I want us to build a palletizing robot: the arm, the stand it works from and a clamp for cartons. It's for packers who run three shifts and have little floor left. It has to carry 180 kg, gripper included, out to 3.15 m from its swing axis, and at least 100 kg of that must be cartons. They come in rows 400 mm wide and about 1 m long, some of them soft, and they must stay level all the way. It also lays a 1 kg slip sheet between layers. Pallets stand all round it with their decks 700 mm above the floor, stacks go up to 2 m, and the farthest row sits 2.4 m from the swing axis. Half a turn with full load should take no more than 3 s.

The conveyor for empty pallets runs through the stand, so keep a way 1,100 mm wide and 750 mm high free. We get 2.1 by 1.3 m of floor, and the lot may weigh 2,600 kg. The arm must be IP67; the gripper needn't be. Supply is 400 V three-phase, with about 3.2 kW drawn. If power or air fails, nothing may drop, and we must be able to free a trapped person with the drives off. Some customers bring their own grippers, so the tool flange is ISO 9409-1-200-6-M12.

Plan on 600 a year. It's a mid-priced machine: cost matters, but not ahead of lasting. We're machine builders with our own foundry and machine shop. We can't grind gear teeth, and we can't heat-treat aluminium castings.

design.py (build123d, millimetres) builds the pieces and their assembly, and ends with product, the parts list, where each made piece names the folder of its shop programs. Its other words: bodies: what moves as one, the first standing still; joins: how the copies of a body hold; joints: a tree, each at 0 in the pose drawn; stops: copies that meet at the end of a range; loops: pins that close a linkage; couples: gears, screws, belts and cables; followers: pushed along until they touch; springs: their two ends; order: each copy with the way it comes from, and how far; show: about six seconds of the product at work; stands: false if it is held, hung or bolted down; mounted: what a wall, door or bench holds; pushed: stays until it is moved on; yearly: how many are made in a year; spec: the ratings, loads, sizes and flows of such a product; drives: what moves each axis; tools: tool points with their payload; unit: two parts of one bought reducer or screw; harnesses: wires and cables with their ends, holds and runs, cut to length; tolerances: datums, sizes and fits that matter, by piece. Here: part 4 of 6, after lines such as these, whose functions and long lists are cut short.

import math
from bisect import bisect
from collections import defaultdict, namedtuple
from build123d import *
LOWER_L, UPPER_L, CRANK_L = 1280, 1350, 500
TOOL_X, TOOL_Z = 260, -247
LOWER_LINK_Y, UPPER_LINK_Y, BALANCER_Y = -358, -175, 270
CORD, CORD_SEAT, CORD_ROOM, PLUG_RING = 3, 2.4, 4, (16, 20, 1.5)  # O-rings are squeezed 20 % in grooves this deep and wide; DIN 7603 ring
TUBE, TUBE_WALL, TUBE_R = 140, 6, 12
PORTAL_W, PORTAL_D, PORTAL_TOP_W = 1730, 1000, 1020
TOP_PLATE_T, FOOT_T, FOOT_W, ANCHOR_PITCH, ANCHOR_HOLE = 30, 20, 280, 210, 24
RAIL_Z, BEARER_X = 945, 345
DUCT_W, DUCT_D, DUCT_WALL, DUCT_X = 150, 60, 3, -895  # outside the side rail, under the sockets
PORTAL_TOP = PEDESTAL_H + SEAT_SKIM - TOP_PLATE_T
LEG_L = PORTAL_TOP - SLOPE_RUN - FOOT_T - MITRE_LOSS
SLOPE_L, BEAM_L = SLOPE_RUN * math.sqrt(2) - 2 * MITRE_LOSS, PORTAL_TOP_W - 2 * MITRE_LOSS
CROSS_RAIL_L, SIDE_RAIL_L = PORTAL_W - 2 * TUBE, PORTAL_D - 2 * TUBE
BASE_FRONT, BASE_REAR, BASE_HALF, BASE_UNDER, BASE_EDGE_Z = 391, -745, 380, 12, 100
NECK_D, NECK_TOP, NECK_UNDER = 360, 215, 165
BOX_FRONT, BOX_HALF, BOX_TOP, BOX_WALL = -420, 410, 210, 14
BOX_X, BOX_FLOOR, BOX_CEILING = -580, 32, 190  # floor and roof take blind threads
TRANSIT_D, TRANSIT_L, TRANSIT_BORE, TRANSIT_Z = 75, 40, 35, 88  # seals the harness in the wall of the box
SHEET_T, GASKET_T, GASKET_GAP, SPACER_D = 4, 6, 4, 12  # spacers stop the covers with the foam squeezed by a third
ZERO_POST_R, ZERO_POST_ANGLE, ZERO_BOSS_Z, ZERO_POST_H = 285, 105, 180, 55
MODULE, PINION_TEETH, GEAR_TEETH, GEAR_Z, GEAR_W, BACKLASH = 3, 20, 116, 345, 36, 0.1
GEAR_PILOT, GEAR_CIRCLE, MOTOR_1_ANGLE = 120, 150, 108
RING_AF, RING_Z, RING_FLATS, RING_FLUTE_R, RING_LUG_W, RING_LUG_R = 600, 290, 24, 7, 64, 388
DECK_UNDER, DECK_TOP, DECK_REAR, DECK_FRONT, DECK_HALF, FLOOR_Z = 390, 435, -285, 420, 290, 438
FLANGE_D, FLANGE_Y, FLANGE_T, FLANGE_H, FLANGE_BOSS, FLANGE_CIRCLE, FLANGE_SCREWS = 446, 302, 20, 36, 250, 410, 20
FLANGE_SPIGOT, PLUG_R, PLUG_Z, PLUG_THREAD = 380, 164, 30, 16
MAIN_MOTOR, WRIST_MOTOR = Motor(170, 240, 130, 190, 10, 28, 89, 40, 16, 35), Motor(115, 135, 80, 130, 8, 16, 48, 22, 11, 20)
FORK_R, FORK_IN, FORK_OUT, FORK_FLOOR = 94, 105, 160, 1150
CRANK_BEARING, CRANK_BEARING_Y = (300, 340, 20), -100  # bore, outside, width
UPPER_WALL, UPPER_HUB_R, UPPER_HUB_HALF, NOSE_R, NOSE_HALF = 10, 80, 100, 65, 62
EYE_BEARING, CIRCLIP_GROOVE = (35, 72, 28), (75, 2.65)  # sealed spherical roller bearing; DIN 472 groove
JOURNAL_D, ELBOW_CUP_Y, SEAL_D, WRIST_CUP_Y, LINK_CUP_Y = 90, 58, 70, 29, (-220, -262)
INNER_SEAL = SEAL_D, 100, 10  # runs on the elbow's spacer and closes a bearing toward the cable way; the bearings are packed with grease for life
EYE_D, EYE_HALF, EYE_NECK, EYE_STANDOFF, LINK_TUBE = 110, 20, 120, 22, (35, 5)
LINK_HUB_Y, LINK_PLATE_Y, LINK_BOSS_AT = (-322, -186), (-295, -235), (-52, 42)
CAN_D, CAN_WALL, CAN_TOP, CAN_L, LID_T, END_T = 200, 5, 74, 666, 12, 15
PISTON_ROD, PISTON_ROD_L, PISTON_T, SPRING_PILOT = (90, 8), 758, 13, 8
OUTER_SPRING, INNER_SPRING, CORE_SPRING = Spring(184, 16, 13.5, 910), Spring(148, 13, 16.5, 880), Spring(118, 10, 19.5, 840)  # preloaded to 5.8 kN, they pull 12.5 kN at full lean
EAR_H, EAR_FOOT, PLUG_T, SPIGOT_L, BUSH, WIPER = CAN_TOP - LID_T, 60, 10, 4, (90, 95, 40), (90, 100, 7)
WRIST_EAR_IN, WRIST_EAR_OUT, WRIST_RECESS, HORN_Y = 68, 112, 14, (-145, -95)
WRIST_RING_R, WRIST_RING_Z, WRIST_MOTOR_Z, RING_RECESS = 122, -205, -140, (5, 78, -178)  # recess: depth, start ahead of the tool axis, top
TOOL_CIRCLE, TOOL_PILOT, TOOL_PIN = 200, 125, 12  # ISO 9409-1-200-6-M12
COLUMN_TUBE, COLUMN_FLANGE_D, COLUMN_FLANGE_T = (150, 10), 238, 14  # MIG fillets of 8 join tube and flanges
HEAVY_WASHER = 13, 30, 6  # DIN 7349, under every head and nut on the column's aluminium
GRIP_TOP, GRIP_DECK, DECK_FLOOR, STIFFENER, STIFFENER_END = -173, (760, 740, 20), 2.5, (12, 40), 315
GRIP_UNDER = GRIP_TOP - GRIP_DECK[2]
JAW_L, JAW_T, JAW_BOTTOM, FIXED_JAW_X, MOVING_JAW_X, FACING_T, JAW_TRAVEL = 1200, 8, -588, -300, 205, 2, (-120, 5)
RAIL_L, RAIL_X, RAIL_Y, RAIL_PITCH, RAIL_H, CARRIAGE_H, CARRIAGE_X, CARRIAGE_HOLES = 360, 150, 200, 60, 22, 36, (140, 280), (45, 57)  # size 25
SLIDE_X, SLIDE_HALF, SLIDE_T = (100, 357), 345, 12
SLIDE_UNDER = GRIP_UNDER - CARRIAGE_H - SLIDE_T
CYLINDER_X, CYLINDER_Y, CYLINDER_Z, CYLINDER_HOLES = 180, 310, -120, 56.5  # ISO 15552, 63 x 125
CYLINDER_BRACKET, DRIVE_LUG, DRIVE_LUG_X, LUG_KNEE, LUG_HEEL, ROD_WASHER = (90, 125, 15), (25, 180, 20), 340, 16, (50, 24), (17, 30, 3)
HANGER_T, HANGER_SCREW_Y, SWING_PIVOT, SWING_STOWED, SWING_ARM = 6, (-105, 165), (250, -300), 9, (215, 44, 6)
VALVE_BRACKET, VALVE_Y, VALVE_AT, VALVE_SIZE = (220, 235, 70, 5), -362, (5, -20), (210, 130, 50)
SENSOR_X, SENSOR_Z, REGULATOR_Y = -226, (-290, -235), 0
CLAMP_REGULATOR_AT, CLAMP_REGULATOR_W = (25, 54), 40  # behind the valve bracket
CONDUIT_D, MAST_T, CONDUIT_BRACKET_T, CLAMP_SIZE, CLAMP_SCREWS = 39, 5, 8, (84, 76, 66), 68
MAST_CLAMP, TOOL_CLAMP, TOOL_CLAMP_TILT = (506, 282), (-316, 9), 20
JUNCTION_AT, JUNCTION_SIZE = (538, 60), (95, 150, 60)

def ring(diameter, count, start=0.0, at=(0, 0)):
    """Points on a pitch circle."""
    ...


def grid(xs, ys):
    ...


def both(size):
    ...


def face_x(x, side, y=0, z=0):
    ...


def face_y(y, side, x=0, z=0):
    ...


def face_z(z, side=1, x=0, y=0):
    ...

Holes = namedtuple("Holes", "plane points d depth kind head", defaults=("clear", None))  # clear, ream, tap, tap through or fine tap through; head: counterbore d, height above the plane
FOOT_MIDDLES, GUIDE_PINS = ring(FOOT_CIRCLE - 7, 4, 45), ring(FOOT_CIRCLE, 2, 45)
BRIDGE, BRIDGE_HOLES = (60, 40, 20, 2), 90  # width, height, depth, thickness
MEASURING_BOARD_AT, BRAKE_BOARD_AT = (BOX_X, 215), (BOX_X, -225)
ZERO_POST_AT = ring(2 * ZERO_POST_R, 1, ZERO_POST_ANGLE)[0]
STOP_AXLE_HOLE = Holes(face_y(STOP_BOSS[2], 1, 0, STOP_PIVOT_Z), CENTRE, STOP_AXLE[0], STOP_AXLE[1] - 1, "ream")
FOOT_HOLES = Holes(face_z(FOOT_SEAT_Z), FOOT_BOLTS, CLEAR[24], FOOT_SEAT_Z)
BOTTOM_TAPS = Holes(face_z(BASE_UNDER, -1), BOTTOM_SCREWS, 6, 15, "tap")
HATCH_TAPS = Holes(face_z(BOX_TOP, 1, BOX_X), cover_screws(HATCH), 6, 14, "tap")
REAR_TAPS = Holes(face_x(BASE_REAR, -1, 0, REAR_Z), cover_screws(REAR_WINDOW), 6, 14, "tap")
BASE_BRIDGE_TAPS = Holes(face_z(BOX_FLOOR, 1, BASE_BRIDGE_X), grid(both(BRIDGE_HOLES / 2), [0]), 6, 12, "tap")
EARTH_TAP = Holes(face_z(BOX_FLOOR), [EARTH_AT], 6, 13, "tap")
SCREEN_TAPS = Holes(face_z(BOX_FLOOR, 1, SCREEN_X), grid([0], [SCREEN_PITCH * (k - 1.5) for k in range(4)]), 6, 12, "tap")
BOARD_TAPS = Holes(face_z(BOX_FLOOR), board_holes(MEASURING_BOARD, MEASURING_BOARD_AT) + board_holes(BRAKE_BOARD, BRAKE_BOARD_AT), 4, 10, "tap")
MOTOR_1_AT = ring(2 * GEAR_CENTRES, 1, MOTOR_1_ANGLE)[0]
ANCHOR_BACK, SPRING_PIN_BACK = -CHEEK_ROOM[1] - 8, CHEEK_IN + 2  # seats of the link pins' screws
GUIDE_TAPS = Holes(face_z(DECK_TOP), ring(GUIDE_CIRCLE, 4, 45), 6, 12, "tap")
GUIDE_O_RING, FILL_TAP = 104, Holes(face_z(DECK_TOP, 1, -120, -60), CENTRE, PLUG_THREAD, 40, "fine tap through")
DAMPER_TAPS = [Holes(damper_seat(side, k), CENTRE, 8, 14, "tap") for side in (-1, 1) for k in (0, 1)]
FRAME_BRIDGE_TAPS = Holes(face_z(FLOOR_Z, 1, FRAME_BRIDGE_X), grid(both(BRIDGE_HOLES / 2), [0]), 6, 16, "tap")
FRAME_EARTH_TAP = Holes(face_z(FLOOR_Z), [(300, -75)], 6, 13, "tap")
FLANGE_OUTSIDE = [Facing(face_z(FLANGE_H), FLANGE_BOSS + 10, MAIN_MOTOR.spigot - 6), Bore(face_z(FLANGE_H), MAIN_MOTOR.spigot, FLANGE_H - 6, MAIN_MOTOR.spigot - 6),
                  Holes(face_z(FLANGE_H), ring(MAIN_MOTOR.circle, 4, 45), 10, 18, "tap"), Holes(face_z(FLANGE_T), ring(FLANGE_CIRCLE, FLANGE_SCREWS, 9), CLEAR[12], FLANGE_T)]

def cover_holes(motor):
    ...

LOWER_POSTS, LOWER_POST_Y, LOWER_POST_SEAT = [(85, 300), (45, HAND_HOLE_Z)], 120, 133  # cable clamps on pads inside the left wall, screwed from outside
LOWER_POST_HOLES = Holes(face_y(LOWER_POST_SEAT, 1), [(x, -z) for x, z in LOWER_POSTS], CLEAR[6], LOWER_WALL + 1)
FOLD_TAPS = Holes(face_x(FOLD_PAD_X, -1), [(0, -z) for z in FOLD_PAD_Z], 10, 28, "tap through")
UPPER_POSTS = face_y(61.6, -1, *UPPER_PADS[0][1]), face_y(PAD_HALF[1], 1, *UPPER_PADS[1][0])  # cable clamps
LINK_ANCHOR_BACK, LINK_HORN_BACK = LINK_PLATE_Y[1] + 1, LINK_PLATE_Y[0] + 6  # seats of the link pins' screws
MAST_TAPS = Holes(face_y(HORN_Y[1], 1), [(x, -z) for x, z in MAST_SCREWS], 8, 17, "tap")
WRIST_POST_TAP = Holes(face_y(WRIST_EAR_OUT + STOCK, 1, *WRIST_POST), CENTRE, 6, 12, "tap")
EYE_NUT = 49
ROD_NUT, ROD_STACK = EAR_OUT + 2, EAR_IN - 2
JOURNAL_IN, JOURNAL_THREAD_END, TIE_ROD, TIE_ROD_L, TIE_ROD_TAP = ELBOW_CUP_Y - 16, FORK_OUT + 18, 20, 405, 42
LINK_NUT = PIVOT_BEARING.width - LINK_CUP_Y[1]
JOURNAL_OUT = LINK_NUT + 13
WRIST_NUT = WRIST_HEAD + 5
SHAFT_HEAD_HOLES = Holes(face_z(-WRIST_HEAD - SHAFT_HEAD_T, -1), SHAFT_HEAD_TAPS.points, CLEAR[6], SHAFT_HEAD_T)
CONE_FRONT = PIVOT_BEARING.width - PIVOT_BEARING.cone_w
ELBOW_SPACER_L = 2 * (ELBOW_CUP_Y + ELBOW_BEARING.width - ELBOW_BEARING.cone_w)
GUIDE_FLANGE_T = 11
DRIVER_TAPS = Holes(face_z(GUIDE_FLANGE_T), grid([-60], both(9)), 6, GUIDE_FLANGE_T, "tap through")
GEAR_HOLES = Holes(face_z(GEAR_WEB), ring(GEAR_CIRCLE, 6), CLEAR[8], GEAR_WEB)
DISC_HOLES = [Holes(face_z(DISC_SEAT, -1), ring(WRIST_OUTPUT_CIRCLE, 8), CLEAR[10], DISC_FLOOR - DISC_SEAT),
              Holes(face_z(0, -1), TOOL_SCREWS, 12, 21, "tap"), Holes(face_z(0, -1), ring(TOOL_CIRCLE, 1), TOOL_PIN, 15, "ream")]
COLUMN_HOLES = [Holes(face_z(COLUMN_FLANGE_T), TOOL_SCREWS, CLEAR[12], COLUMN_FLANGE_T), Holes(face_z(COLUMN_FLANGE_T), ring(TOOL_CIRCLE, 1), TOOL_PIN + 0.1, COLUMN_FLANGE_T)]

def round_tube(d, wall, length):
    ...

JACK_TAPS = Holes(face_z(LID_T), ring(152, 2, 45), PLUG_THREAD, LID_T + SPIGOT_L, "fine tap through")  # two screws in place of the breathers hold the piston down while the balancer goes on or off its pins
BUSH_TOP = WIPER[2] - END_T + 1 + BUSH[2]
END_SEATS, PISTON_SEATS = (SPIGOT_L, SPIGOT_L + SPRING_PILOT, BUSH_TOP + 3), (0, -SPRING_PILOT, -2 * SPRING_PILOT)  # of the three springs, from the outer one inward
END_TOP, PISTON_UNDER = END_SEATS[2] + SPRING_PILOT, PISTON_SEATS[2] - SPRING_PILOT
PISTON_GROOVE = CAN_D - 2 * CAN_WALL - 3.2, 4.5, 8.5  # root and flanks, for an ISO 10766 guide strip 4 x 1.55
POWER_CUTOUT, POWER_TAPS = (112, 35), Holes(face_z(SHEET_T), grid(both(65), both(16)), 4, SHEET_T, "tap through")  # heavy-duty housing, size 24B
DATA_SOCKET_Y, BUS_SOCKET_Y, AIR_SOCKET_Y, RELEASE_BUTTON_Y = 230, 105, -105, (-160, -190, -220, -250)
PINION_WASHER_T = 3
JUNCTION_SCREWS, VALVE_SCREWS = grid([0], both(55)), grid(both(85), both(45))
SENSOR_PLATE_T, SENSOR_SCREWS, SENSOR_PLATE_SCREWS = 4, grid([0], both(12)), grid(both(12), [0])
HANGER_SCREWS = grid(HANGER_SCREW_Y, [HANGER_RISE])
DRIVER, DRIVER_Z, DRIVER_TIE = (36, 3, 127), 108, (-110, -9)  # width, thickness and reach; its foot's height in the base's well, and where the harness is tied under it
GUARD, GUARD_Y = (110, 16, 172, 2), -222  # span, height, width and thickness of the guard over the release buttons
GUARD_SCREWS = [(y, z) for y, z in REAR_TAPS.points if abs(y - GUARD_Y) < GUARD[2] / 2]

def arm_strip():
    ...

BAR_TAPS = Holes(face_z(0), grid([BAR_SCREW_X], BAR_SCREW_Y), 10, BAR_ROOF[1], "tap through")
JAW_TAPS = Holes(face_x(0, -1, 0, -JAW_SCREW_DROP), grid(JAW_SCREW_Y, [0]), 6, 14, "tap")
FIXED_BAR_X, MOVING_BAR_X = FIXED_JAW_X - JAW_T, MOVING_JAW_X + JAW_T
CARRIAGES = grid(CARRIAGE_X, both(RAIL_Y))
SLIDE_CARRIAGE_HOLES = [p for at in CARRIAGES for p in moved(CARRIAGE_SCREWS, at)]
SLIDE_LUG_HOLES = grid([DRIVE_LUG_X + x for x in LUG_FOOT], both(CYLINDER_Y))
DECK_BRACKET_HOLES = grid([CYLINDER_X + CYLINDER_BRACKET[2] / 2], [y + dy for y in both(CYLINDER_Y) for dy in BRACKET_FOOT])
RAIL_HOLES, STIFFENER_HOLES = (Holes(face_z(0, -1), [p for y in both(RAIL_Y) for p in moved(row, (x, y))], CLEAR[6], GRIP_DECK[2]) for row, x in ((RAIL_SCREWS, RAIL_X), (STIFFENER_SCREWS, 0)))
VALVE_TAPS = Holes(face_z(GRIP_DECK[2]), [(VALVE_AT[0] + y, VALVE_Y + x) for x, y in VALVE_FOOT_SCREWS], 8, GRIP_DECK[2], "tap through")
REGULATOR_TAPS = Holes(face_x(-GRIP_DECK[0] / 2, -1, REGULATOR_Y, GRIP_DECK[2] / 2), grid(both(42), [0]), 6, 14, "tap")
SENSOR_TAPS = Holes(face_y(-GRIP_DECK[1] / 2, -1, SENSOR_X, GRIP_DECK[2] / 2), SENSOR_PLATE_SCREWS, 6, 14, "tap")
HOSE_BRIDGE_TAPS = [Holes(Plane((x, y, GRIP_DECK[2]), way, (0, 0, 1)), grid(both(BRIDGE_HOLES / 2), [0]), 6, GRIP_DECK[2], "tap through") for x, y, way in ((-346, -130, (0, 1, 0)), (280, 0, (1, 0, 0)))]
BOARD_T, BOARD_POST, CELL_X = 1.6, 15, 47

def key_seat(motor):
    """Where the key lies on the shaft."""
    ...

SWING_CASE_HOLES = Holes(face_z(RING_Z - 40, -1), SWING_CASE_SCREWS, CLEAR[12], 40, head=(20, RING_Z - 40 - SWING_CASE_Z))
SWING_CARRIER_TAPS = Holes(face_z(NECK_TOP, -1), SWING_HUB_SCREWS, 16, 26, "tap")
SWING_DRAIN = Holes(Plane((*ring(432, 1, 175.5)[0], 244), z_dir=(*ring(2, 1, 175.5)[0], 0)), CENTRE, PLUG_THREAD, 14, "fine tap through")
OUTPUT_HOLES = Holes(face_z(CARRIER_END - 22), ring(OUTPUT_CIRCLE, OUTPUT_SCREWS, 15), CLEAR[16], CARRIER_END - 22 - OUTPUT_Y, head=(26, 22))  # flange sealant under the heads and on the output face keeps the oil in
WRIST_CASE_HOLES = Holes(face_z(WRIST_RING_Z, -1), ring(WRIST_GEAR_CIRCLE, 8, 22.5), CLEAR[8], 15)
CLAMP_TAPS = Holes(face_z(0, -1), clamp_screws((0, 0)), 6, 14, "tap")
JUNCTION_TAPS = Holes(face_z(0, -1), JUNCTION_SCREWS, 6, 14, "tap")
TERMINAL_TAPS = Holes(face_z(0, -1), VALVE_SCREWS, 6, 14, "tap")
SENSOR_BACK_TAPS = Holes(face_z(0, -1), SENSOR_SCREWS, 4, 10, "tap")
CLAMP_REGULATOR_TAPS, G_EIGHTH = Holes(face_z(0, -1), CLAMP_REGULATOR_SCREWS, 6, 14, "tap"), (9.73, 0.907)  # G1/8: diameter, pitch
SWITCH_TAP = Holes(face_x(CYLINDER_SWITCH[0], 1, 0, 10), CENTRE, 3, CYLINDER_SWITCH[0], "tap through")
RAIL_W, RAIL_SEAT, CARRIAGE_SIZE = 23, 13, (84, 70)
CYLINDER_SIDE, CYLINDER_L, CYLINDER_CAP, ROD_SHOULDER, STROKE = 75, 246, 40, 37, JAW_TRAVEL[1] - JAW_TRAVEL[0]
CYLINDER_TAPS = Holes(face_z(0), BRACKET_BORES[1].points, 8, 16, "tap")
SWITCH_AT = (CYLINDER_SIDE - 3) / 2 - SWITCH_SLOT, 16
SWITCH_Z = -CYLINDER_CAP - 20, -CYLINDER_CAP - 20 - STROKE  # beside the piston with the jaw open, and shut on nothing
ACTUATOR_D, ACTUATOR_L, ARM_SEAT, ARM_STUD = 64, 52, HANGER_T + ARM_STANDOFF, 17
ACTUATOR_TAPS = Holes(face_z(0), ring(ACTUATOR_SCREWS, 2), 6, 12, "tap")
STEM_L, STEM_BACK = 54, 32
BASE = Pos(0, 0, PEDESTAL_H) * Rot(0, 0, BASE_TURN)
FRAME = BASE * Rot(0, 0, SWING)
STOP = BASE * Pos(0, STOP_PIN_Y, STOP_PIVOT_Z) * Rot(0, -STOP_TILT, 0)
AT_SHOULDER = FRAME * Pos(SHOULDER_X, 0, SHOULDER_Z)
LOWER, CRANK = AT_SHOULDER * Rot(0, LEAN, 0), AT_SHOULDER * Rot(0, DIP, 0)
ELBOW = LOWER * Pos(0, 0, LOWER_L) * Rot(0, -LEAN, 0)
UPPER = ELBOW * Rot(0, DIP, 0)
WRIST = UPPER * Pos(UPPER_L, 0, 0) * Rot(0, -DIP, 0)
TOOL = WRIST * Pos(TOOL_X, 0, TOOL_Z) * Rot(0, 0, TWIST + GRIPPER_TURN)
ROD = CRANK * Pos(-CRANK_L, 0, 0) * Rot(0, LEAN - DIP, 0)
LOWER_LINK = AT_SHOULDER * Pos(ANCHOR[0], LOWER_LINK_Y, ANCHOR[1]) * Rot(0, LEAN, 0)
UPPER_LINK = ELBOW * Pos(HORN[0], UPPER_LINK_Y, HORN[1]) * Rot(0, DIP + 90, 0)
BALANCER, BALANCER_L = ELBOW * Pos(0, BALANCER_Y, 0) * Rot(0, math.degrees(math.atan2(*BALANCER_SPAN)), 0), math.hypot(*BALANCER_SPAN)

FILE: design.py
PISTON_Z, END_Z = EAR_H + PLUG_T + PISTON_ROD_L - PISTON_UNDER - BALANCER_L, -CAN_TOP - CAN_L
SPRING_ENDS = {name: (END_Z + low, PISTON_Z + high) for name, low, high in zip(("Balancer spring", "Inner spring", "Core spring"), END_SEATS, PISTON_SEATS)}
FITTED = {name: high - low for name, (low, high) in SPRING_ENDS.items()}
MOTORS = {"swing": FRAME * Pos(*MOTOR_1_AT, DECK_TOP) * Rot(0, 0, 90), "lower arm": AT_SHOULDER * Plane((0, FLANGE_Y + FLANGE_H, 0), (0, 0, -1), (0, 1, 0)).location,
          "upper arm": AT_SHOULDER * Plane((0, -FLANGE_Y - FLANGE_H, 0), (0, 0, -1), (0, -1, 0)).location, "tool": WRIST * Pos(TOOL_X, 0, WRIST_MOTOR_Z)}
FLIP, X, Y, Z = Rot(180, 0, 0), Vector(1, 0, 0), Vector(0, 1, 0), Vector(0, 0, 1)


def make_balancer_spring():
    return round_tube(*OUTER_SPRING[:2], FITTED["Balancer spring"])


def make_inner_spring():
    return round_tube(*INNER_SPRING[:2], FITTED["Inner spring"])


def make_core_spring():
    return round_tube(*CORE_SPRING[:2], FITTED["Core spring"])


# ---- Copies, bodies, joins and the order of assembly
PLACES, BODIES, JOINS = defaultdict(list), defaultdict(list), []


def point(frame, *at):
    return [round(v, 4) for v in (frame * Pos(*at)).position]


def heading(frame, way=Z):
    return [round(v, 6) for v in (frame * Pos(Vector(way).normalized())).position - frame.position]


def on(frame, plane):
    return frame * plane.location


def last(name):
    return f"{name}-{len(PLACES[name])}"


def fit(name, body, places, travel=60, way=Z, **joins):
    """One step: copies of a piece come to their places from the way given. A keyword joins each of them to the copies that it names."""
    places, copies = places if isinstance(places, list) else [places], []
    for place in places:
        PLACES[name].append(place)
        copies.append(last(name))
    if body:  # the springs lie between two bodies and belong to neither
        BODIES[body] += copies
    JOINS.extend([copy, other, how] for how, others in joins.items() for other in ([others] if isinstance(others, str) else others) for copy in copies)
    return {"put": copies, "from": heading(places[0], way), "travel": travel}


def together(*parts):
    return {**parts[0], "put": [copy for part in parts for copy in part["put"]]}


def led(step, frame, *moves):
    """The step, with several straight moves from its place outward."""
    return {"put": step["put"], "path": [[round(v * Vector(move).length, 4) for v in heading(frame, move)] for move in moves]}


def from_both_sides(step, frame, lift, aside):
    """Two steps for a ring of fasteners under an overhang: each half comes in from its own side, along y."""
    def side(copy):
        name, number = copy.rsplit("-", 1)
        return math.copysign(1, (frame.inverse() * PLACES[name][int(number) - 1]).position.Y)
    return [led({"put": [copy for copy in step["put"] if side(copy) == way]}, frame, Z * lift, Y * way * aside) for way in (-1, 1)]


def built_aside(name, work, frame, way, travel):
    return [{"group": name, "steps": work}, {"put": ["@" + name], "from": heading(frame, way), "travel": travel}]


def at_holes(frame, holes, lift=0):
    return [on(frame, holes.plane) * Pos(x, y, lift) for x, y in holes.points]


def screws(size, body, frame, holes, lift=0):
    return fit(f"Screw {size}", body, at_holes(frame, holes, lift), int(size.split("x")[1].split(",")[0]) + 10)


def buttons(body, frame, holes, lift=0, length=16):
    return fit(f"Button screw M6x{length}", body, at_holes(frame, holes, lift), length + 9)


def plugged(name, body, seats):
    seats = seats if isinstance(seats, list) else [seats]
    return [fit("Plug ring", body, seats), fit(name, body, [seat * Pos(0, 0, PLUG_RING[2]) for seat in seats])]


def build_pedestal():
    leg_x, portal_y, beam_z = (PORTAL_W - TUBE) / 2, (PORTAL_D - TUBE) / 2, PORTAL_TOP - TUBE / 2
    work = []
    for k, y in enumerate(both(portal_y)):
        rails = [f"Side rail-{n}" for n in (1, 2, 3, 4)] * k
        work.append(fit("Portal beam", "pedestal", Pos(BEAM_L / 2, y, beam_z) * Rot(0, -90, 0), 200, X, weld=rails[2:]))
        for n, side in enumerate((1, -1)):
            leg = Pos(side * leg_x, y, FOOT_T) * Rot(0, 0, 180 * n)
            work += [fit("Portal slope", "pedestal", leg * Pos(0, 0, LEG_L) * Rot(0, -45, 0), 200, X, weld=last("Portal beam")),
                     fit("Portal leg", "pedestal", leg, 200, X, weld=[last("Portal slope"), *rails[n:n + 1]]),
                     fit("Foot plate", "pedestal", leg * Pos(0, 0, -FOOT_T), 300, X, weld=last("Portal leg"))]
        work.append(fit("Cross rail", "pedestal", Pos(CROSS_RAIL_L / 2, y, RAIL_Z) * Rot(0, -90, 0), 200, Y * y, weld=[f"Portal leg-{2 * k + n}" for n in (1, 2)]))
        if not k:
            for x, z, onto in ((leg_x, RAIL_Z, "Portal leg-1"), (-leg_x, RAIL_Z, "Portal leg-2"), (BEARER_X, beam_z, "Portal beam-1"), (-BEARER_X, beam_z, "Portal beam-1")):
                work.append(fit("Side rail", "pedestal", face_y(-SIDE_RAIL_L / 2, 1, x, z).location, weld=onto))
    return [*work, fit("Cable duct", "pedestal", Pos(DUCT_X, 0, RAIL_Z - TUBE / 2) * Rot(0, 0, 90), 150, Y, weld="Side rail-2"),
            fit("Top plate", "pedestal", Pos(0, 0, PORTAL_TOP), weld=["Portal beam-1", "Portal beam-2", "Side rail-3", "Side rail-4"]),
            fit("Guide pin", "pedestal", [BASE * Pos(*p) for p in GUIDE_PINS], press="Top plate-1")]


def motor_unit(joint, body, turn=0):
    """A servo motor with its key, O-rings and cover; turn is the angle of the key."""
    (name, motor), place, rotor = ("Wrist motor", WRIST_MOTOR) if joint == "tool" else ("Motor", MAIN_MOTOR), MOTORS[joint], f"{joint} rotor"
    parts = [fit(f"{name} {part}", body, place) for part in ("housing", "stator", "front bearing", "rear bearing", "brake", "resolver")]
    return [together(*parts, fit(f"{name} rotor", rotor, place * Rot(0, 0, turn))),
            fit(f"{name} key", rotor, place * Rot(0, 0, turn) * key_seat(motor), 100, X, press=last(f"{name} rotor")),
            fit(f"{name} O-ring", body, place * Pos(0, 0, -5), 100, -Z), fit(f"{name} cover O-ring", body, place * Pos(0, 0, motor.length + CORD_SEAT / 2)),
            fit(f"{name} cover", body, place * Pos(0, 0, motor.length)), screws("M5x45", body, place * Pos(0, 0, motor.length), cover_holes(motor))]


def motor_screws(joint, body, motor, size):
    return screws(size, body, MOTORS[joint], Holes(face_z(motor.flange), ring(motor.circle, 4, 45), motor.screw, 0))


def build_swing():
    guide, gear, pinion_turn = FRAME * Pos(0, 0, DECK_TOP), FRAME * Rot(0, 0, MOTOR_1_ANGLE), MOTOR_1_ANGLE + 90 + 180 / PINION_TEETH
    pinion = MOTORS["swing"] * Rot(0, 0, pinion_turn) * Pos(0, 0, GEAR_Z - DECK_TOP)
    reducer = [together(fit("Swing reducer case", "frame", FRAME), fit("Swing reducer carrier", "pedestal", BASE), fit("Swing reducer input", "centre gear", gear)),
               fit("Centre gear", "centre gear", gear * Pos(0, 0, GEAR_Z)), screws("M8x25, thread lock", "centre gear", gear * Pos(0, 0, GEAR_Z), GEAR_HOLES),
               fit("Swing case O-ring", "frame", FRAME * Pos(0, 0, RING_Z - CORD_SEAT / 2), 120), fit("Swing hub O-ring", "pedestal", BASE * Pos(0, 0, NECK_TOP + CORD_SEAT / 2), 40, -Z),
               *plugged("Oil plug", "frame", on(FRAME, SWING_DRAIN.plane))]
    base = [fit("Base", "pedestal", BASE), fit("Guide seal", "pedestal", BASE * Pos(0, 0, NECK_TOP - 11) * FLIP, 40, -Z, press="Base-1"), fit("Zero post", "pedestal", BASE * Pos(*ZERO_POST_AT, ZERO_BOSS_Z), press="Base-1"),
            fit("Stop pin", "stop pin", STOP, 120), fit("Stop axle", "pedestal", on(BASE, STOP_AXLE_HOLE.plane.offset(2)), 100, press="Base-1")]
    foot = [fit("Frame", "frame", FRAME), *built_aside("swing reducer", reducer, FRAME, -Z, 120), screws("M12x60", "frame", FRAME, SWING_CASE_HOLES),
            *built_aside("base", base, BASE, -Z, 150), screws("M16x70", "pedestal", BASE, SWING_CARRIER_TAPS, NECK_TOP - NECK_UNDER)]
    motor = [*motor_unit("swing", "frame", pinion_turn), fit("Pinion", "swing rotor", pinion, 60, -Z), fit("Pinion washer", "swing rotor", pinion * FLIP),
             fit("Screw M8x20, thread lock", "swing rotor", pinion * FLIP * Pos(0, 0, PINION_WASHER_T))]
    return [*built_aside("foot", foot, BASE, Z, 100), *from_both_sides(fit("Washer M24", "pedestal", at_holes(BASE, FOOT_HOLES)), BASE, 60, 300),
            *from_both_sides(screws("M24x80", "pedestal", BASE, FOOT_HOLES, 4), BASE, 135, 300),
            *plugged("Oil plug", "frame", on(FRAME, FILL_TAP.plane)), fit("Guide O-ring", "frame", FRAME * Pos(0, 0, DECK_TOP - CORD_SEAT / 2)),
            fit("Guide tube", "frame", guide, 300), screws("M6x20", "frame", FRAME, GUIDE_TAPS, GUIDE_FLANGE_T),
            led(fit("Harness driver", "frame", guide), FRAME, Z * 10, X * 45, Z * -480), fit("Button screw M6x12, thread lock", "frame", at_holes(guide, DRIVER_TAPS, DRIVER[1]), 25),
            *built_aside("swing motor", motor, FRAME, Z, 150), motor_screws("swing", "frame", MAIN_MOTOR, "M10x30"),
            fit("Harness bridge", "frame", on(FRAME, FRAME_BRIDGE_TAPS.plane)), buttons("frame", FRAME, FRAME_BRIDGE_TAPS, BRIDGE[3]), fit("Earth stud", "frame", at_holes(FRAME, FRAME_EARTH_TAP, 1)),
            *(fit("Damper", "frame", on(FRAME, tap.plane), 30) for tap in DAMPER_TAPS), *link_pin_steps(eye_place(LOWER_LINK, 0, 1), "frame", "Frame-1", ANCHOR_BACK - LOWER_LINK_Y),
            *link_pin_steps(eye_place(BALANCER, -BALANCER_L, 1, 1), "frame", "Frame-1", BALANCER_Y - SPRING_PIN_BACK)]


def pin_rod(z, body, fork):
    eye = on(ROD, face_y(0, 1, 0, z))
    return [fit("Rod pin", body, eye, 230, -Z, press=fork), fit("Rod sleeve", body, eye, 110), fit("Lock nut KM6", body, eye * Pos(0, 0, ROD_NUT), 20)]


def build_shoulder():
    bearing = on(AT_SHOULDER, face_y(CRANK_BEARING_Y + CRANK_BEARING[2] / 2, -1))
    high, low = (fit("Wall clamp", "lower arm", on(LOWER, face_y(LOWER_POST_Y, -1, x, z)) * Rot(0, 0, 95)) for x, z in LOWER_POSTS[::-1])
    arm = [fit("Lower arm", "lower arm", LOWER), led(high, LOWER, Y * -80, X * -200), led(low, LOWER, Y * -60, Z * -LOWER_POSTS[0][1], X * 600),
           buttons("lower arm", LOWER, LOWER_POST_HOLES, 0, 20), fit("Fold damper", "lower arm", at_holes(LOWER, FOLD_TAPS), 30),
           together(fit("Crank bearing outer ring", "lower arm", bearing, glue="Lower arm-1"), fit("Crank bearing inner ring", "crank", bearing)),
           fit("Crank", "crank", CRANK, 250, -Y)]
    rod = [fit("Drive rod", "drive rod", ROD)]
    for z, body in ((0, "crank"), (LOWER_L, "upper arm")):
        rod += [*eye_bearing(on(ROD, face_y(0, 1, 0, z)), "Drive rod-1", "drive rod", body), *(fit("Side washer", body, on(ROD, face_y(0, side, 0, z)), 40) for side in (-1, 1))]
    work = built_aside("lower arm", [*arm, *built_aside("drive rod", rod, CRANK, -X, 200), *pin_rod(0, "crank", "Crank-1")], FRAME, Z, 700)
    for side, joint, body in ((1, "lower arm", "lower arm"), (-1, "upper arm", "crank")):
        axis, output = on(AT_SHOULDER, face_y(0, side)), on(LOWER if side > 0 else CRANK, face_y(0, side))
        flange = axis * Pos(0, 0, FLANGE_Y)
        work += [together(fit("Shoulder reducer case", "frame", axis, 170), fit("Shoulder reducer carrier", body, output), fit("Shoulder reducer input", f"{joint} rotor", MOTORS[joint])),
                 screws("M16x140, thread lock", body, output, OUTPUT_HOLES),  # the case finds its place in the cheek before its own screws are tightened
                 fit("Reducer O-ring", "frame", flange * Pos(0, 0, -CORD_SEAT / 2)), fit("Drive flange", "frame", flange), screws("M12x60", "frame", flange, FLANGE_OUTSIDE[-1]),
                 *built_aside(f"{joint} motor", motor_unit(joint, "frame"), axis, Z, 120), motor_screws(joint, "frame", MAIN_MOTOR, "M10x30"),
                 *plugged("Oil plug", "frame", flange * Pos(0, -side * PLUG_R, PLUG_Z)), *plugged("Drain coupling", "frame", flange * Pos(0, side * PLUG_R, PLUG_Z))]
    return work


def taper_bearing(name, cup_body, cone_body, place, housing, shaft=()):
    return together(fit(f"{name} cup", cup_body, place, 80, press=housing), fit(f"{name} cone", cone_body, place, press=shaft))


def eye_bearing(place, eye, eye_body, pin_body):
    """A bearing and its circlip; place is the bearing's middle, with z out of the open side."""
    return [together(fit("Eye bearing outer ring", eye_body, place, press=eye), fit("Eye bearing inner ring", pin_body, place)), fit("Circlip", eye_body, place * Pos(0, 0, EYE_BEARING[2] / 2), 40)]


def link_pin_steps(eye, body, casting, reach):
    """A pin is pressed in, and drawn onto its flange by a screw whose seat lies that far behind the eye."""
    seat, length = eye * Pos(0, 0, -reach) * FLIP, 80 if reach > 100 else 40
    return [fit("Link pin", body, eye * Pos(0, 0, -EYE_STANDOFF), press=casting), fit("Washer M12", body, seat, 100), fit(f"Screw M12x{length}, thread lock", body, seat * Pos(0, 0, 2.5), 130)]


def eye_lock(eye, body):
    return [fit("Support washer", body, eye * Pos(0, 0, EYE_BEARING[2] / 2), 30), fit("Lock nut KM6", body, eye * Pos(0, 0, EYE_NUT - EYE_STANDOFF), 20)]


def build_elbow():
    arm = [fit("Upper arm", "upper arm", UPPER), led(fit("Cable clamp", "upper arm", on(UPPER, UPPER_POSTS[0])), UPPER, Y * -30, (150, 0, 7), Y * -200), fit("Cable clamp", "upper arm", on(UPPER, UPPER_POSTS[1]) * Rot(0, 0, 12))]
    for side in (-1, 1):
        hub, nose = on(UPPER, face_y(0, side)), on(UPPER, face_y(0, side, UPPER_L))
        arm += [fit("Inner elbow seal", "upper arm", hub * Pos(0, 0, ELBOW_CUP_Y - INNER_SEAL[2] - 1), 80, press="Upper arm-1"),
                taper_bearing("Elbow bearing", "upper arm", "lower arm", hub * Pos(0, 0, ELBOW_CUP_Y), "Upper arm-1"), fit("Elbow seal", "upper arm", hub * Pos(0, 0, UPPER_HUB_HALF - 12), press="Upper arm-1"),
                taper_bearing("Pivot bearing", "upper arm", "tilt housing", nose * Pos(0, 0, WRIST_CUP_Y), "Upper arm-1"), fit("Pivot seal", "upper arm", nose * Pos(0, 0, NOSE_HALF - 10), press="Upper arm-1")]
        if side < 0:
            arm += [fit("Elbow spacer", "lower arm", on(ELBOW, face_y(-ELBOW_SPACER_L / 2, 1)), 180), fit("Wrist spacer", "tilt housing", on(WRIST, face_y(-WRIST_CUP_Y - CONE_FRONT, 1)), 110)]
    left, right = (on(LOWER, face_y(0, side, 0, LOWER_L)) for side in (1, -1))
    shaft = [fit("Left journal", "lower arm", left), fit("Tie rod, thread lock", "lower arm", right * Pos(0, 0, TIE_ROD_L - JOURNAL_IN - TIE_ROD_TAP + 4))]
    return [*built_aside("upper arm", arm, LOWER, Z, 300), *built_aside("left journal", shaft, left, Z, 520), fit("Right journal", "lower arm", right, 300),
            *(fit("Ring nut KM17", "lower arm", journal * Pos(0, 0, FORK_OUT), 180) for journal in (left, right)), fit("Washer M20", "lower arm", right * Pos(0, 0, JOURNAL_OUT)),
            fit("Nylon nut M20", "lower arm", right * Pos(0, 0, JOURNAL_OUT + 3)), *pin_rod(LOWER_L, "upper arm", "Upper arm-1")]


MAST = on(WRIST, face_y(HORN_Y[1], -1))  # the face of the mast that lies on the horn
UPPER_CLAMP = MAST * Pos(*MAST_CLAMP)


def build_wrist():
    body, axis, shaft = "tilt housing", WRIST * Pos(TOOL_X, 0, 0), on(WRIST, face_y(0, 1))
    clamp, box = UPPER_CLAMP, MAST * Pos(*JUNCTION_AT)
    reducer = [together(fit("Wrist reducer case", body, axis), fit("Wrist reducer carrier", "tool", TOOL * Pos(0, 0, -TOOL_Z)), fit("Wrist reducer input", "tool rotor", MOTORS["tool"])),
               fit("Wrist O-ring", body, axis * Pos(0, 0, WRIST_RING_Z + WRIST_CASE_HOLES.depth - CORD_SEAT / 2))]
    wrist = [fit("Tilt housing", body, WRIST), *link_pin_steps(on(UPPER_LINK, face_y(0, -1, 0, UPPER_L)), body, "Tilt housing-1", HORN_Y[1] - UPPER_LINK_Y),
             *built_aside("wrist reducer", reducer, axis, -Z, 60), screws("M8x30", body, axis, WRIST_CASE_HOLES), fit("Tool disc", "tool", TOOL, 60, -Z), screws("M10x30, thread lock", "tool", TOOL, DISC_HOLES[0]),
             fit("Tool pin", "tool", TOOL * Pos(TOOL_CIRCLE / 2, 0, -15), 30, -Z, press="Tool disc-1"),
             *built_aside("tool motor", motor_unit("tool", body), axis, Z, 200), motor_screws("tool", body, WRIST_MOTOR, "M8x25"),
             fit("Cable clamp", body, on(WRIST, WRIST_POST_TAP.plane) * Rot(0, 0, 10)), fit("Mast", body, MAST * Pos(0, 0, -MAST_T), 30, -Z), screws("M8x20", body, WRIST, MAST_TAPS, MAST_T),
             fit("Conduit clamp", body, clamp), buttons(body, clamp, CLAMP_TAPS, MAST_T), fit("Junction box", body, box), buttons(body, box, JUNCTION_TAPS, MAST_T)]
    return [*built_aside("wrist", wrist, WRIST, X, 200), fit("Wrist shaft", body, shaft, 240, -Z), screws("M6x25, thread lock", body, shaft, SHAFT_HEAD_HOLES), fit("Wrist sleeve", body, shaft, 80),
            fit("Lock nut KM10", body, shaft * Pos(0, 0, WRIST_NUT), 30), *(fit("Bearing cap", body, on(WRIST, face_y(side * WRIST_EAR_OUT, side)) * Rot(0, 0, 90 - 90 * side), 30, press="Tilt housing-1") for side in (-1, 1))]

def eye_place(link, z, neck, side=-1):
    """An eye on a link that runs along z; its neck points up (1) or down (-1)."""
    return on(link, Plane((0, 0, z), (0, 0, neck), (0, side, 0)))


def build_linkage():
    inner, outer = (taper_bearing("Pivot bearing", "elbow link", "lower arm", on(ELBOW, face_y(y, side)), "Elbow link-1", "Right journal-1") for y, side in zip(LINK_CUP_Y, (1, -1)))
    hub = [fit("Elbow link", "elbow link", ELBOW), *link_pin_steps(eye_place(LOWER_LINK, LOWER_L, 1), "elbow link", "Elbow link-1", LINK_ANCHOR_BACK - LOWER_LINK_Y),
           *link_pin_steps(eye_place(UPPER_LINK, 0, 1, 1), "elbow link", "Elbow link-1", UPPER_LINK_Y - LINK_HORN_BACK),
           inner, fit("Link spacer", "lower arm", on(ELBOW, face_y(LINK_CUP_Y[0] + CONE_FRONT, -1)), 120), outer,
           fit("Pivot seal", "elbow link", on(ELBOW, face_y(LINK_HUB_Y[1] - 10, 1)), press="Elbow link-1")]
    links = {}
    for name, link, length, ends in (("Upper link", UPPER_LINK, UPPER_L, ((1, "elbow link"), (-1, "tilt housing"))), ("Lower link", LOWER_LINK, LOWER_L, ((-1, "frame"), (-1, "elbow link")))):
        body, eyes = name.lower(), [eye_place(link, z, neck, side) for z, neck, (side, _) in zip((0, length), (1, -1), ends)]
        welded = [fit(f"{name} tube", body, link * Pos(0, 0, EYE_NECK)), *(fit("Link eye", body, eye, 40, -X, weld=f"{name} tube-1") for eye in eyes)]
        bearings = [step for eye, made, (_, pin) in zip(eyes, welded[1:], ends) for step in eye_bearing(eye, made["put"][0], body, pin)]
        links[body] = built_aside(body, welded + bearings, eyes[0], Z, 80), [eye_lock(eye, pin) for eye, (_, pin) in zip(eyes, ends)]
    (upper, upper_locks), (lower, lower_locks) = links.values()
    return [*built_aside("elbow link", hub + upper + upper_locks[0], ELBOW, -Y, 150), *upper_locks[1], fit("Lock nut KM10", "lower arm", on(ELBOW, face_y(-LINK_NUT, -1))),
            fit("Bearing cap", "elbow link", on(ELBOW, face_y(LINK_HUB_Y[0], -1)), 30, press="Elbow link-1"), *lower, *lower_locks[0], *lower_locks[1]]


def build_balancer():
    def level(z):
        return BALANCER * Pos(0, 0, z)
    top, bottom = eye_place(BALANCER, 0, -1, 1), eye_place(BALANCER, -BALANCER_L, 1, 1)
    can = [fit("Balancer can", "can", level(END_Z)), fit("Can lid", "can", level(-CAN_TOP), weld="Balancer can-1"), fit("Can ear", "can", top, 40, -X, weld="Can lid-1")]
    work = [fit("Piston rod", "piston", level(PISTON_Z + PISTON_UNDER - PISTON_ROD_L)), fit("Piston", "piston", level(PISTON_Z), weld="Piston rod-1"),
            {"put": fit("Guide strip", "piston", level(PISTON_Z + PISTON_GROOVE[1] + 0.05))["put"], "in_place": "wound"},
            *(fit(name, None, level(low), 800, -Z) for name, (low, _) in SPRING_ENDS.items()),  # greased; a press holds them down until the end is welded in
            *built_aside("can", can, BALANCER, Z, 700), fit("Can end", "can", level(END_Z), 250, -Z, weld="Balancer can-1"), fit("Rod bush", "can", level(END_Z + BUSH_TOP - BUSH[2]), 250, -Z, press="Can end-1"),
            fit("Rod wiper", "can", level(END_Z - END_T), 250, -Z, press="Can end-1"), *plugged("Breather", "can", at_holes(level(-CAN_TOP), JACK_TAPS)),
            fit("Rod plug", "piston", level(EAR_H - BALANCER_L), 40, -Z, weld="Piston rod-1"), fit("Balancer ear", "piston", bottom, 40, -X, weld="Rod plug-1"),
            *eye_bearing(top, "Can ear-1", "can", "lower arm"), *eye_bearing(bottom, "Balancer ear-1", "piston", "frame")]
    return [*built_aside("balancer", work, BALANCER, Y, 200), *eye_lock(top, "lower arm"), *eye_lock(bottom, "frame")]


PANEL = on(BASE, REAR_TAPS.plane) * Pos(0, 0, GASKET_GAP + SHEET_T)  # the outside of the connector plate


def build_electrics():
    body, hatch, screens = "pedestal", on(BASE, HATCH_TAPS.plane), at_holes(BASE, SCREEN_TAPS)
    sockets = [fit("Connector plate", body, PANEL * Pos(0, 0, -SHEET_T)), fit("Power socket", body, PANEL), screws("M4x8", body, PANEL, POWER_TAPS, 4 - SHEET_T),
               fit("Data socket", body, PANEL * Pos(DATA_SOCKET_Y, 0)), fit("Bus socket", body, PANEL * Pos(BUS_SOCKET_Y, 0)), *plugged("Air union", body, PANEL * Pos(AIR_SOCKET_Y, 0)),
               fit("Panel nut", body, [PANEL * Pos(y, 0, -SHEET_T) * FLIP for y in (DATA_SOCKET_Y, BUS_SOCKET_Y, AIR_SOCKET_Y)])]
    for place in (PANEL * Pos(y, 0) for y in RELEASE_BUTTON_Y):
        sockets += [fit("Release button", body, place), fit("Button nut", body, place * Pos(0, 0, -SHEET_T) * FLIP)]

    def gasket(name, taps):
        return [fit(name, body, on(BASE, taps.plane) * Pos(0, 0, (GASKET_GAP - GASKET_T) / 2)), fit("Cover spacer", body, at_holes(BASE, taps))]
    free = REAR_TAPS._replace(points=[p for p in REAR_TAPS.points if p not in GUARD_SCREWS])
    bottom = [fit("Bottom plate", body, on(BASE, BOTTOM_TAPS.plane)), fit("Glide sheet", body, BASE * Pos(0, 0, BASE_UNDER), 20, rests="Bottom plate-1")]
    return [fit("Board post", body, at_holes(BASE, BOARD_TAPS), 220),
            *(fit(name, body, BASE * Pos(*at, BOX_FLOOR + BOARD_POST), 220) for name, at in (("Measuring board", MEASURING_BOARD_AT), ("Brake board", BRAKE_BOARD_AT))),
            screws("M4x8", body, BASE, BOARD_TAPS, BOARD_POST + BOARD_T), fit("Harness bridge", body, on(BASE, BASE_BRIDGE_TAPS.plane), 220), buttons(body, BASE, BASE_BRIDGE_TAPS, BRIDGE[3], 12),
            fit("Earth stud", body, at_holes(BASE, EARTH_TAP, 1), 220), fit("Screen clamp", body, screens[:3], 220), fit("Small screen clamp", body, screens[3], 220),
            *gasket("Rear gasket", REAR_TAPS), *built_aside("connector plate", sockets, PANEL, Z, 60),
            buttons(body, BASE, free, GASKET_GAP + SHEET_T, 20), fit("Button guard", body, PANEL * Pos(GUARD_Y, 0) * Rot(0, 0, 90)),
            buttons(body, BASE, REAR_TAPS._replace(points=GUARD_SCREWS), GASKET_GAP + SHEET_T + GUARD[3], 20),
            led(fit("Cable transit", body, on(BASE, face_x(BOX_FRONT - BOX_WALL - 4, -1, 0, TRANSIT_Z)), press="Base-1"), BASE, X * -55, Z * 40, X * -65, Z * 180),  # its halves close round the harness and its own screws swell it
            *gasket("Hatch gasket", HATCH_TAPS), fit("Hatch cover", body, hatch * Pos(0, 0, GASKET_GAP)), buttons(body, BASE, HATCH_TAPS, GASKET_GAP + SHEET_T, 20),
            *built_aside("bottom plate", bottom, BASE, -Z, 200), buttons(body, BASE, BOTTOM_TAPS, SHEET_T)]


DECK, VALVE_FACE = TOOL * Pos(0, 0, GRIP_UNDER), on(TOOL, face_y(VALVE_Y, -1))
TERMINAL, SENSOR_FACE = VALVE_FACE * Pos(*VALVE_AT), on(TOOL, face_y(-GRIP_DECK[1] / 2 - SENSOR_PLATE_T, -1, SENSOR_X))
SENSORS, CLAMP_REGULATOR = [SENSOR_FACE * Pos(0, z) for z in SENSOR_Z], VALVE_FACE * Pos(*CLAMP_REGULATOR_AT, -VALVE_BRACKET[3]) * Rot(0, 180, 0)
GRIPPER_CLAMP = VALVE_FACE * Pos(*TOOL_CLAMP, -VALVE_BRACKET[3] - CONDUIT_BRACKET_T) * Rot(0, 0, TOOL_CLAMP_TILT) * Rot(0, 180, 0)
CYLINDERS = [on(TOOL, face_x(CYLINDER_X, 1, y, CYLINDER_Z)) for y in both(CYLINDER_Y)]
CORNERS = grid((-1, 1), (-1, 1))
ACTUATORS = [on(TOOL, Plane((side * GRIP_DECK[0] / 2, end * SWING_PIVOT[0], SWING_PIVOT[1]), (0, end, 0), (side, 0, 0))) for side, end in CORNERS]
SUCTION_ARMS = [place * Pos(0, 0, ARM_SEAT) * Rot(0, 0, -side * end * SWING_STOWED) for place, (side, end) in zip(ACTUATORS, CORNERS)]
STEMS = [on(arm, arm_strip().holes[0].plane) for arm in SUCTION_ARMS]


def build_clamp():
    def under(z, points):
        return Holes(face_z(z, -1), [(x, -y) for x, y in points], 0, 0)
    work = [fit("Gripper deck", "tool", DECK), fit("Tool pin", "tool", DECK * Pos(TOOL_CIRCLE / 2, 0, 2), 30, press="Gripper deck-1"),
            fit("Deck stiffener", "tool", [DECK * Pos(0, y, GRIP_DECK[2]) for y in both(RAIL_Y)]), screws("M6x35", "tool", DECK, STIFFENER_HOLES),
            fit("Guide rail", "tool", [DECK * Pos(RAIL_X, y) * FLIP for y in both(RAIL_Y)]), screws("M6x45", "tool", DECK, RAIL_HOLES, RAIL_SEAT),
            fit("Guide carriage", "jaw", [DECK * Pos(*at) * FLIP for at in CARRIAGES], 300, X),
            *(step for taps in HOSE_BRIDGE_TAPS for step in (fit("Harness bridge", "tool", on(DECK, taps.plane)), buttons("tool", DECK, taps, BRIDGE[3])))]
    fixed_bar, moving_bar = TOOL * Pos(FIXED_BAR_X, 0, GRIP_UNDER) * Rot(0, 0, 180), TOOL * Pos(MOVING_BAR_X, 0, SLIDE_UNDER)
    slide = [fit("Slide plate", "jaw", TOOL * Pos(0, 0, SLIDE_UNDER)), fit("Jaw bar", "jaw", moving_bar, 30, -Z), screws("M10x30, thread lock", "jaw", moving_bar, BAR_TAPS, SLIDE_T),
             fit("Drive lug", "jaw", [on(TOOL, face_y(y + DRIVE_LUG[0] / 2, -1, DRIVE_LUG_X, CYLINDER_Z)) for y in both(CYLINDER_Y)], 30, Y), screws("M10x30, thread lock", "jaw", TOOL, under(SLIDE_UNDER, SLIDE_LUG_HOLES))]
    work += [fit("Valve bracket", "tool", TOOL * Pos(VALVE_AT[0], VALVE_Y, GRIP_TOP) * Rot(0, 0, 90)), screws("M8x20", "tool", DECK, VALVE_TAPS, VALVE_BRACKET[3]),
             fit("Cylinder bracket", "tool", CYLINDERS, 30, Y), screws("M8x35", "tool", TOOL, under(GRIP_UNDER, DECK_BRACKET_HOLES)),
             *built_aside("slide", slide, TOOL, -Z, 200), screws("M8x20", "jaw", TOOL, under(SLIDE_UNDER, SLIDE_CARRIAGE_HOLES)),
             fit("Valve terminal", "tool", TERMINAL), fit("Conduit bracket", "tool", VALVE_FACE * Pos(0, 0, -VALVE_BRACKET[3] - CONDUIT_BRACKET_T), 30, -Z),
             buttons("tool", TERMINAL, TERMINAL_TAPS._replace(points=VALVE_SCREWS[:2]), VALVE_BRACKET[3] + CONDUIT_BRACKET_T, 25), buttons("tool", TERMINAL, TERMINAL_TAPS._replace(points=VALVE_SCREWS[2:]), VALVE_BRACKET[3]),
             fit("Conduit clamp", "tool", GRIPPER_CLAMP), buttons("tool", GRIPPER_CLAMP, CLAMP_TAPS, CONDUIT_BRACKET_T, 20),
             fit("Clamp regulator", "tool", CLAMP_REGULATOR), buttons("tool", CLAMP_REGULATOR, CLAMP_REGULATOR_TAPS, VALVE_BRACKET[3]), fit("Pressure switch", "tool", CLAMP_REGULATOR * Pos(0, 0, CLAMP_REGULATOR_W), 20)]
    for k, cylinder in enumerate(CYLINDERS, 1):
        unit = [together(fit("Clamp cylinder", "tool", cylinder), fit("Clamp cylinder rod", "jaw", cylinder * Pos(0, 0, -JAW_TRAVEL[0]))), fit("Washer M16", "jaw", cylinder * Pos(0, 0, ROD_SHOULDER - JAW_TRAVEL[0]))]
        work += [*built_aside(f"cylinder {k}", unit, cylinder, -Z, 220),
                 led(screws("M8x30", "tool", cylinder, CYLINDER_TAPS, CYLINDER_BRACKET[2]), cylinder, Z * 35, Y * 200), fit("Rod nut, thread lock", "jaw", cylinder * Pos(0, 0, DRIVE_LUG_X + DRIVE_LUG[2] - CYLINDER_X), 20)]
    switches = [CYLINDERS[0] * Pos(*SWITCH_AT, z) for z in SWITCH_Z]
    work += [*(fit("Cylinder switch", "tool", place, CYLINDER_L + z + 20, -Z) for place, z in zip(switches, SWITCH_Z)), fit("Set screw M3x6", "tool", [at_holes(place, SWITCH_TAP, -1)[0] for place in switches], 15)]
    sensors = [fit("Sensor plate", "tool", SENSOR_FACE * Pos(0, 0, -SENSOR_PLATE_T)), fit("Carton sensor", "tool", SENSORS), *(screws("M4x12", "tool", place, SENSOR_BACK_TAPS, SENSOR_PLATE_T) for place in SENSORS)]
    return [*work, fit("Moving jaw", "jaw", on(TOOL, face_x(MOVING_JAW_X, 1)), 30, -Z), fit("Button screw M6x20, thread lock", "jaw", at_holes(moving_bar, JAW_TAPS, JAW_T), 30),
            fit("Jaw facing", "jaw", on(TOOL, face_x(MOVING_JAW_X - FACING_T, 1)), 30, -Z, glue="Moving jaw-1"),
            *built_aside("fixed jaw", [fit("Jaw bar", "tool", fixed_bar), fit("Fixed jaw", "tool", on(TOOL, face_x(FIXED_JAW_X - JAW_T, 1)), 30),
                                       fit("Button screw M6x20, thread lock", "tool", at_holes(fixed_bar, JAW_TAPS, JAW_T), 30),
                                       fit("Jaw facing", "tool", on(TOOL, face_x(FIXED_JAW_X, 1)), 30, glue="Fixed jaw-1")], TOOL, -Z, 100),
            screws("M10x35, thread lock", "tool", fixed_bar, BAR_TAPS, GRIP_DECK[2]),
            *built_aside("sensor", sensors, SENSOR_FACE, Z, 60),
            buttons("tool", DECK, SENSOR_TAPS, SENSOR_PLATE_T), fit("Filter regulator", "tool", on(DECK, REGULATOR_TAPS.plane)), buttons("tool", DECK, REGULATOR_TAPS, 4)]


def build_gripper():
    work = build_clamp()
    for k, (side, end) in enumerate(CORNERS):
        body, actuator = f"suction arm {k + 1}", ACTUATORS[k]
        hanger = actuator * (Pos(0, 0, HANGER_T) * Rot(0, 180, 0) if side * end > 0 else Rot(0, 0, 180))
        arm = [fit("Hanger", "tool", hanger), together(fit("Swing actuator", "tool", actuator, 40, -Z), fit("Swing actuator shaft", body, SUCTION_ARMS[k] * Pos(0, 0, -ARM_SEAT))), buttons("tool", actuator, ACTUATOR_TAPS, HANGER_T),
               fit("Suction arm", body, SUCTION_ARMS[k], 30), fit("Nylon nut M8", body, SUCTION_ARMS[k] * Pos(0, 0, SWING_ARM[2]), 20),
               fit("Cup stem", body, STEMS[k]), fit("Nut M12", body, STEMS[k] * FLIP * Pos(0, 0, SWING_ARM[2]), 40), fit("Suction cup", body, STEMS[k] * Pos(0, 0, STEM_L) * FLIP, 20, -Z)]
        work += [*built_aside(body, arm, actuator, Z, 80), fit("Screw M8x20", "tool", [actuator * Pos(-x, side * end * y, HANGER_T) for x, y in HANGER_SCREWS], 35)]
    foot = TOOL * Pos(0, 0, GRIP_TOP)
    column = [fit("Column tube", "tool", foot * Pos(0, 0, COLUMN_FLANGE_T)), *(fit("Column flange", "tool", flange, 30, -Z, weld="Column tube-1") for flange in (TOOL * FLIP, foot))]
    holes, washer = COLUMN_HOLES[0], HEAVY_WASHER[2]
    return [*built_aside("column", column, TOOL, -Z, 60), *from_both_sides(fit("Heavy washer", "tool", at_holes(TOOL * FLIP, holes)), TOOL, -20, 250),
            *from_both_sides(screws("M12x35, thread lock", "tool", TOOL * FLIP, holes, washer), TOOL, -45, 250), *built_aside("gripper", work, TOOL, -Z, 300),
            fit("Heavy washer", "tool", at_holes(DECK * FLIP, holes, -COLUMN_FLANGE_T), 20), screws("M12x60, thread lock", "tool", DECK * FLIP, holes, washer - COLUMN_FLANGE_T),
            *from_both_sides(fit("Heavy washer", "tool", at_holes(foot, holes)), TOOL, 35, 140), *from_both_sides(fit("Nut M12", "tool", at_holes(foot, holes, washer)), TOOL, 35, 140)]


ORDER = [*build_pedestal(), *build_swing(), *build_shoulder(), *build_elbow(), *build_wrist(), *build_linkage(), *build_balancer(), *build_electrics(), *build_gripper()]


# ---- Wiring and hoses
# The cabinet holds the servo drives and the two-channel stop circuit, which cuts the drives and the brake line. It feeds:
#   power socket  4 x 400 V three-phase, 20 A each (50 A peak) on axes 1 to 3 and 4.5 A on the tool axis -> power cables -> each motor's M23 power plug, 630 V 28 A
#   power socket  24 V 4 A release supply, backed by a 7 A h battery, and the switched 24 V brake line -> brake board J1; J2 to J5 -> brake cables -> M12 brake plugs; J6 -> release buttons
#   power socket  protective earth -> a stud in the base, a stud on the frame, and each motor
#   data socket   24 V 0.1 A and RS-485 -> measuring board J1 (5 V and 3.3 V made on it, 3.6 V cell); J2 to J5 -> resolver cables -> 8-pin M12 plugs
#   bus socket    24 V 1 A and CAN (CiA 303-1: 1 screen, 2 V+, 3 0 V, 4 CAN_H, 5 CAN_L) -> junction box -> conduit -> valve terminal, which drives the valves and reads two carton sensors, two cylinder switches and the pressure switch
#   air union     6 bar -> junction box -> conduit -> filter regulator -> valve terminal -> swing actuators and cups, and through the clamp regulator to the cylinders' valves
# At the motors the screens end on the plugs' shells. In the base each power cable's braid lies in a screen clamp, and the resolvers' screens reach the casting through pin 7 and the board's posts.
def plug(copy, by, frame, at, out, **more):
    return {"on": copy, "by": by, "at": point(frame, *at), "out": heading(frame, out), **more}


def hold(frame, at, along, **more):
    return {"at": point(frame, *at), "along": heading(frame, along), **more}


def through(frame, *points):
    return [point(frame, *p) for p in points]


def hose(d, start, finish, colour="black"):
    return {"kind": f"{colour} PU hose {d}x{round(0.7 * d)}", "d": d, "from": start, "to": finish}


def cable(kind, start, finish, nets, colours, amps, start_pins=(), finish_pins=()):
    in_turn = range(1, len(nets) + 1)
    cores = zip(nets, start_pins or in_turn, finish_pins or in_turn, colours)
    return {"kind": kind, "from": start, "to": finish, "cores": [[net, str(a), str(b), colour, 0 if net in ("PE", "SCREEN") else amps] for net, a, b, colour in cores]}


CORE_COLOURS = ["white", "brown", "green", "yellow", "grey", "pink"]
AXES = 1, 2, 3, 4
POWER_PINS = 1, 2, 6, 3  # U, V, W and earth in an M23 power plug 5+PE, whose place 3 is bonded to the shell
DATA_PINS = 1, 3, 2, 4  # supply, ground, A and B in a B-coded M12 socket to IEC 61076-2-101, which the tool bus's plug cannot enter


def bus_cable(start, finish):
    return cable("4x0.34 screened robot cable", start, finish, ("SCREEN", "TOOL_24V", "TOOL_0V", "CAN_H", "CAN_L"), ["screen", *CORE_COLOURS], 1)


def resolver_nets(n):
    """Three twisted pairs and the screen."""
    return f"EXC{n}", "GND", f"SIN{n}_P", f"SIN{n}_N", f"COS{n}_P", f"COS{n}_N", "SCREEN"


def motor_cables(n):
    size, amps = (1.5, 4.5) if n == 4 else (4, 20)
    return [cable(f"4x{size} screened robot cable", f"p{n}", f"power {n}", (f"U{n}", f"V{n}", f"W{n}", "PE"), ("brown", "black", "grey", "green-yellow"), amps, finish_pins=POWER_PINS),
            cable("2x0.5 robot cable", f"b{n}", f"brake {n}", (f"BRAKE{n}", "0V"), CORE_COLOURS, 1),
            cable("6x0.14 screened robot cable", f"r{n}", f"resolver {n}", resolver_nets(n), [*CORE_COLOURS, "screen"], 0.02)]


def swing_coil():
    """Nearly two turns round axis 1, on the glide sheet in the base's well. The driver winds and unwinds them like a clock spring, so the swing bends the harness and hardly twists it."""
    turns = [(125 - 45 * k, 150 - 3 * k, 34 + max(0, k - 5) * 8) for k in range(13)]  # angle, radius, height
    return through(BASE, (-330, -5, 76), (-240, 25, 55), *((*ring(2 * r, 1, angle)[0], z) for angle, r, z in turns))
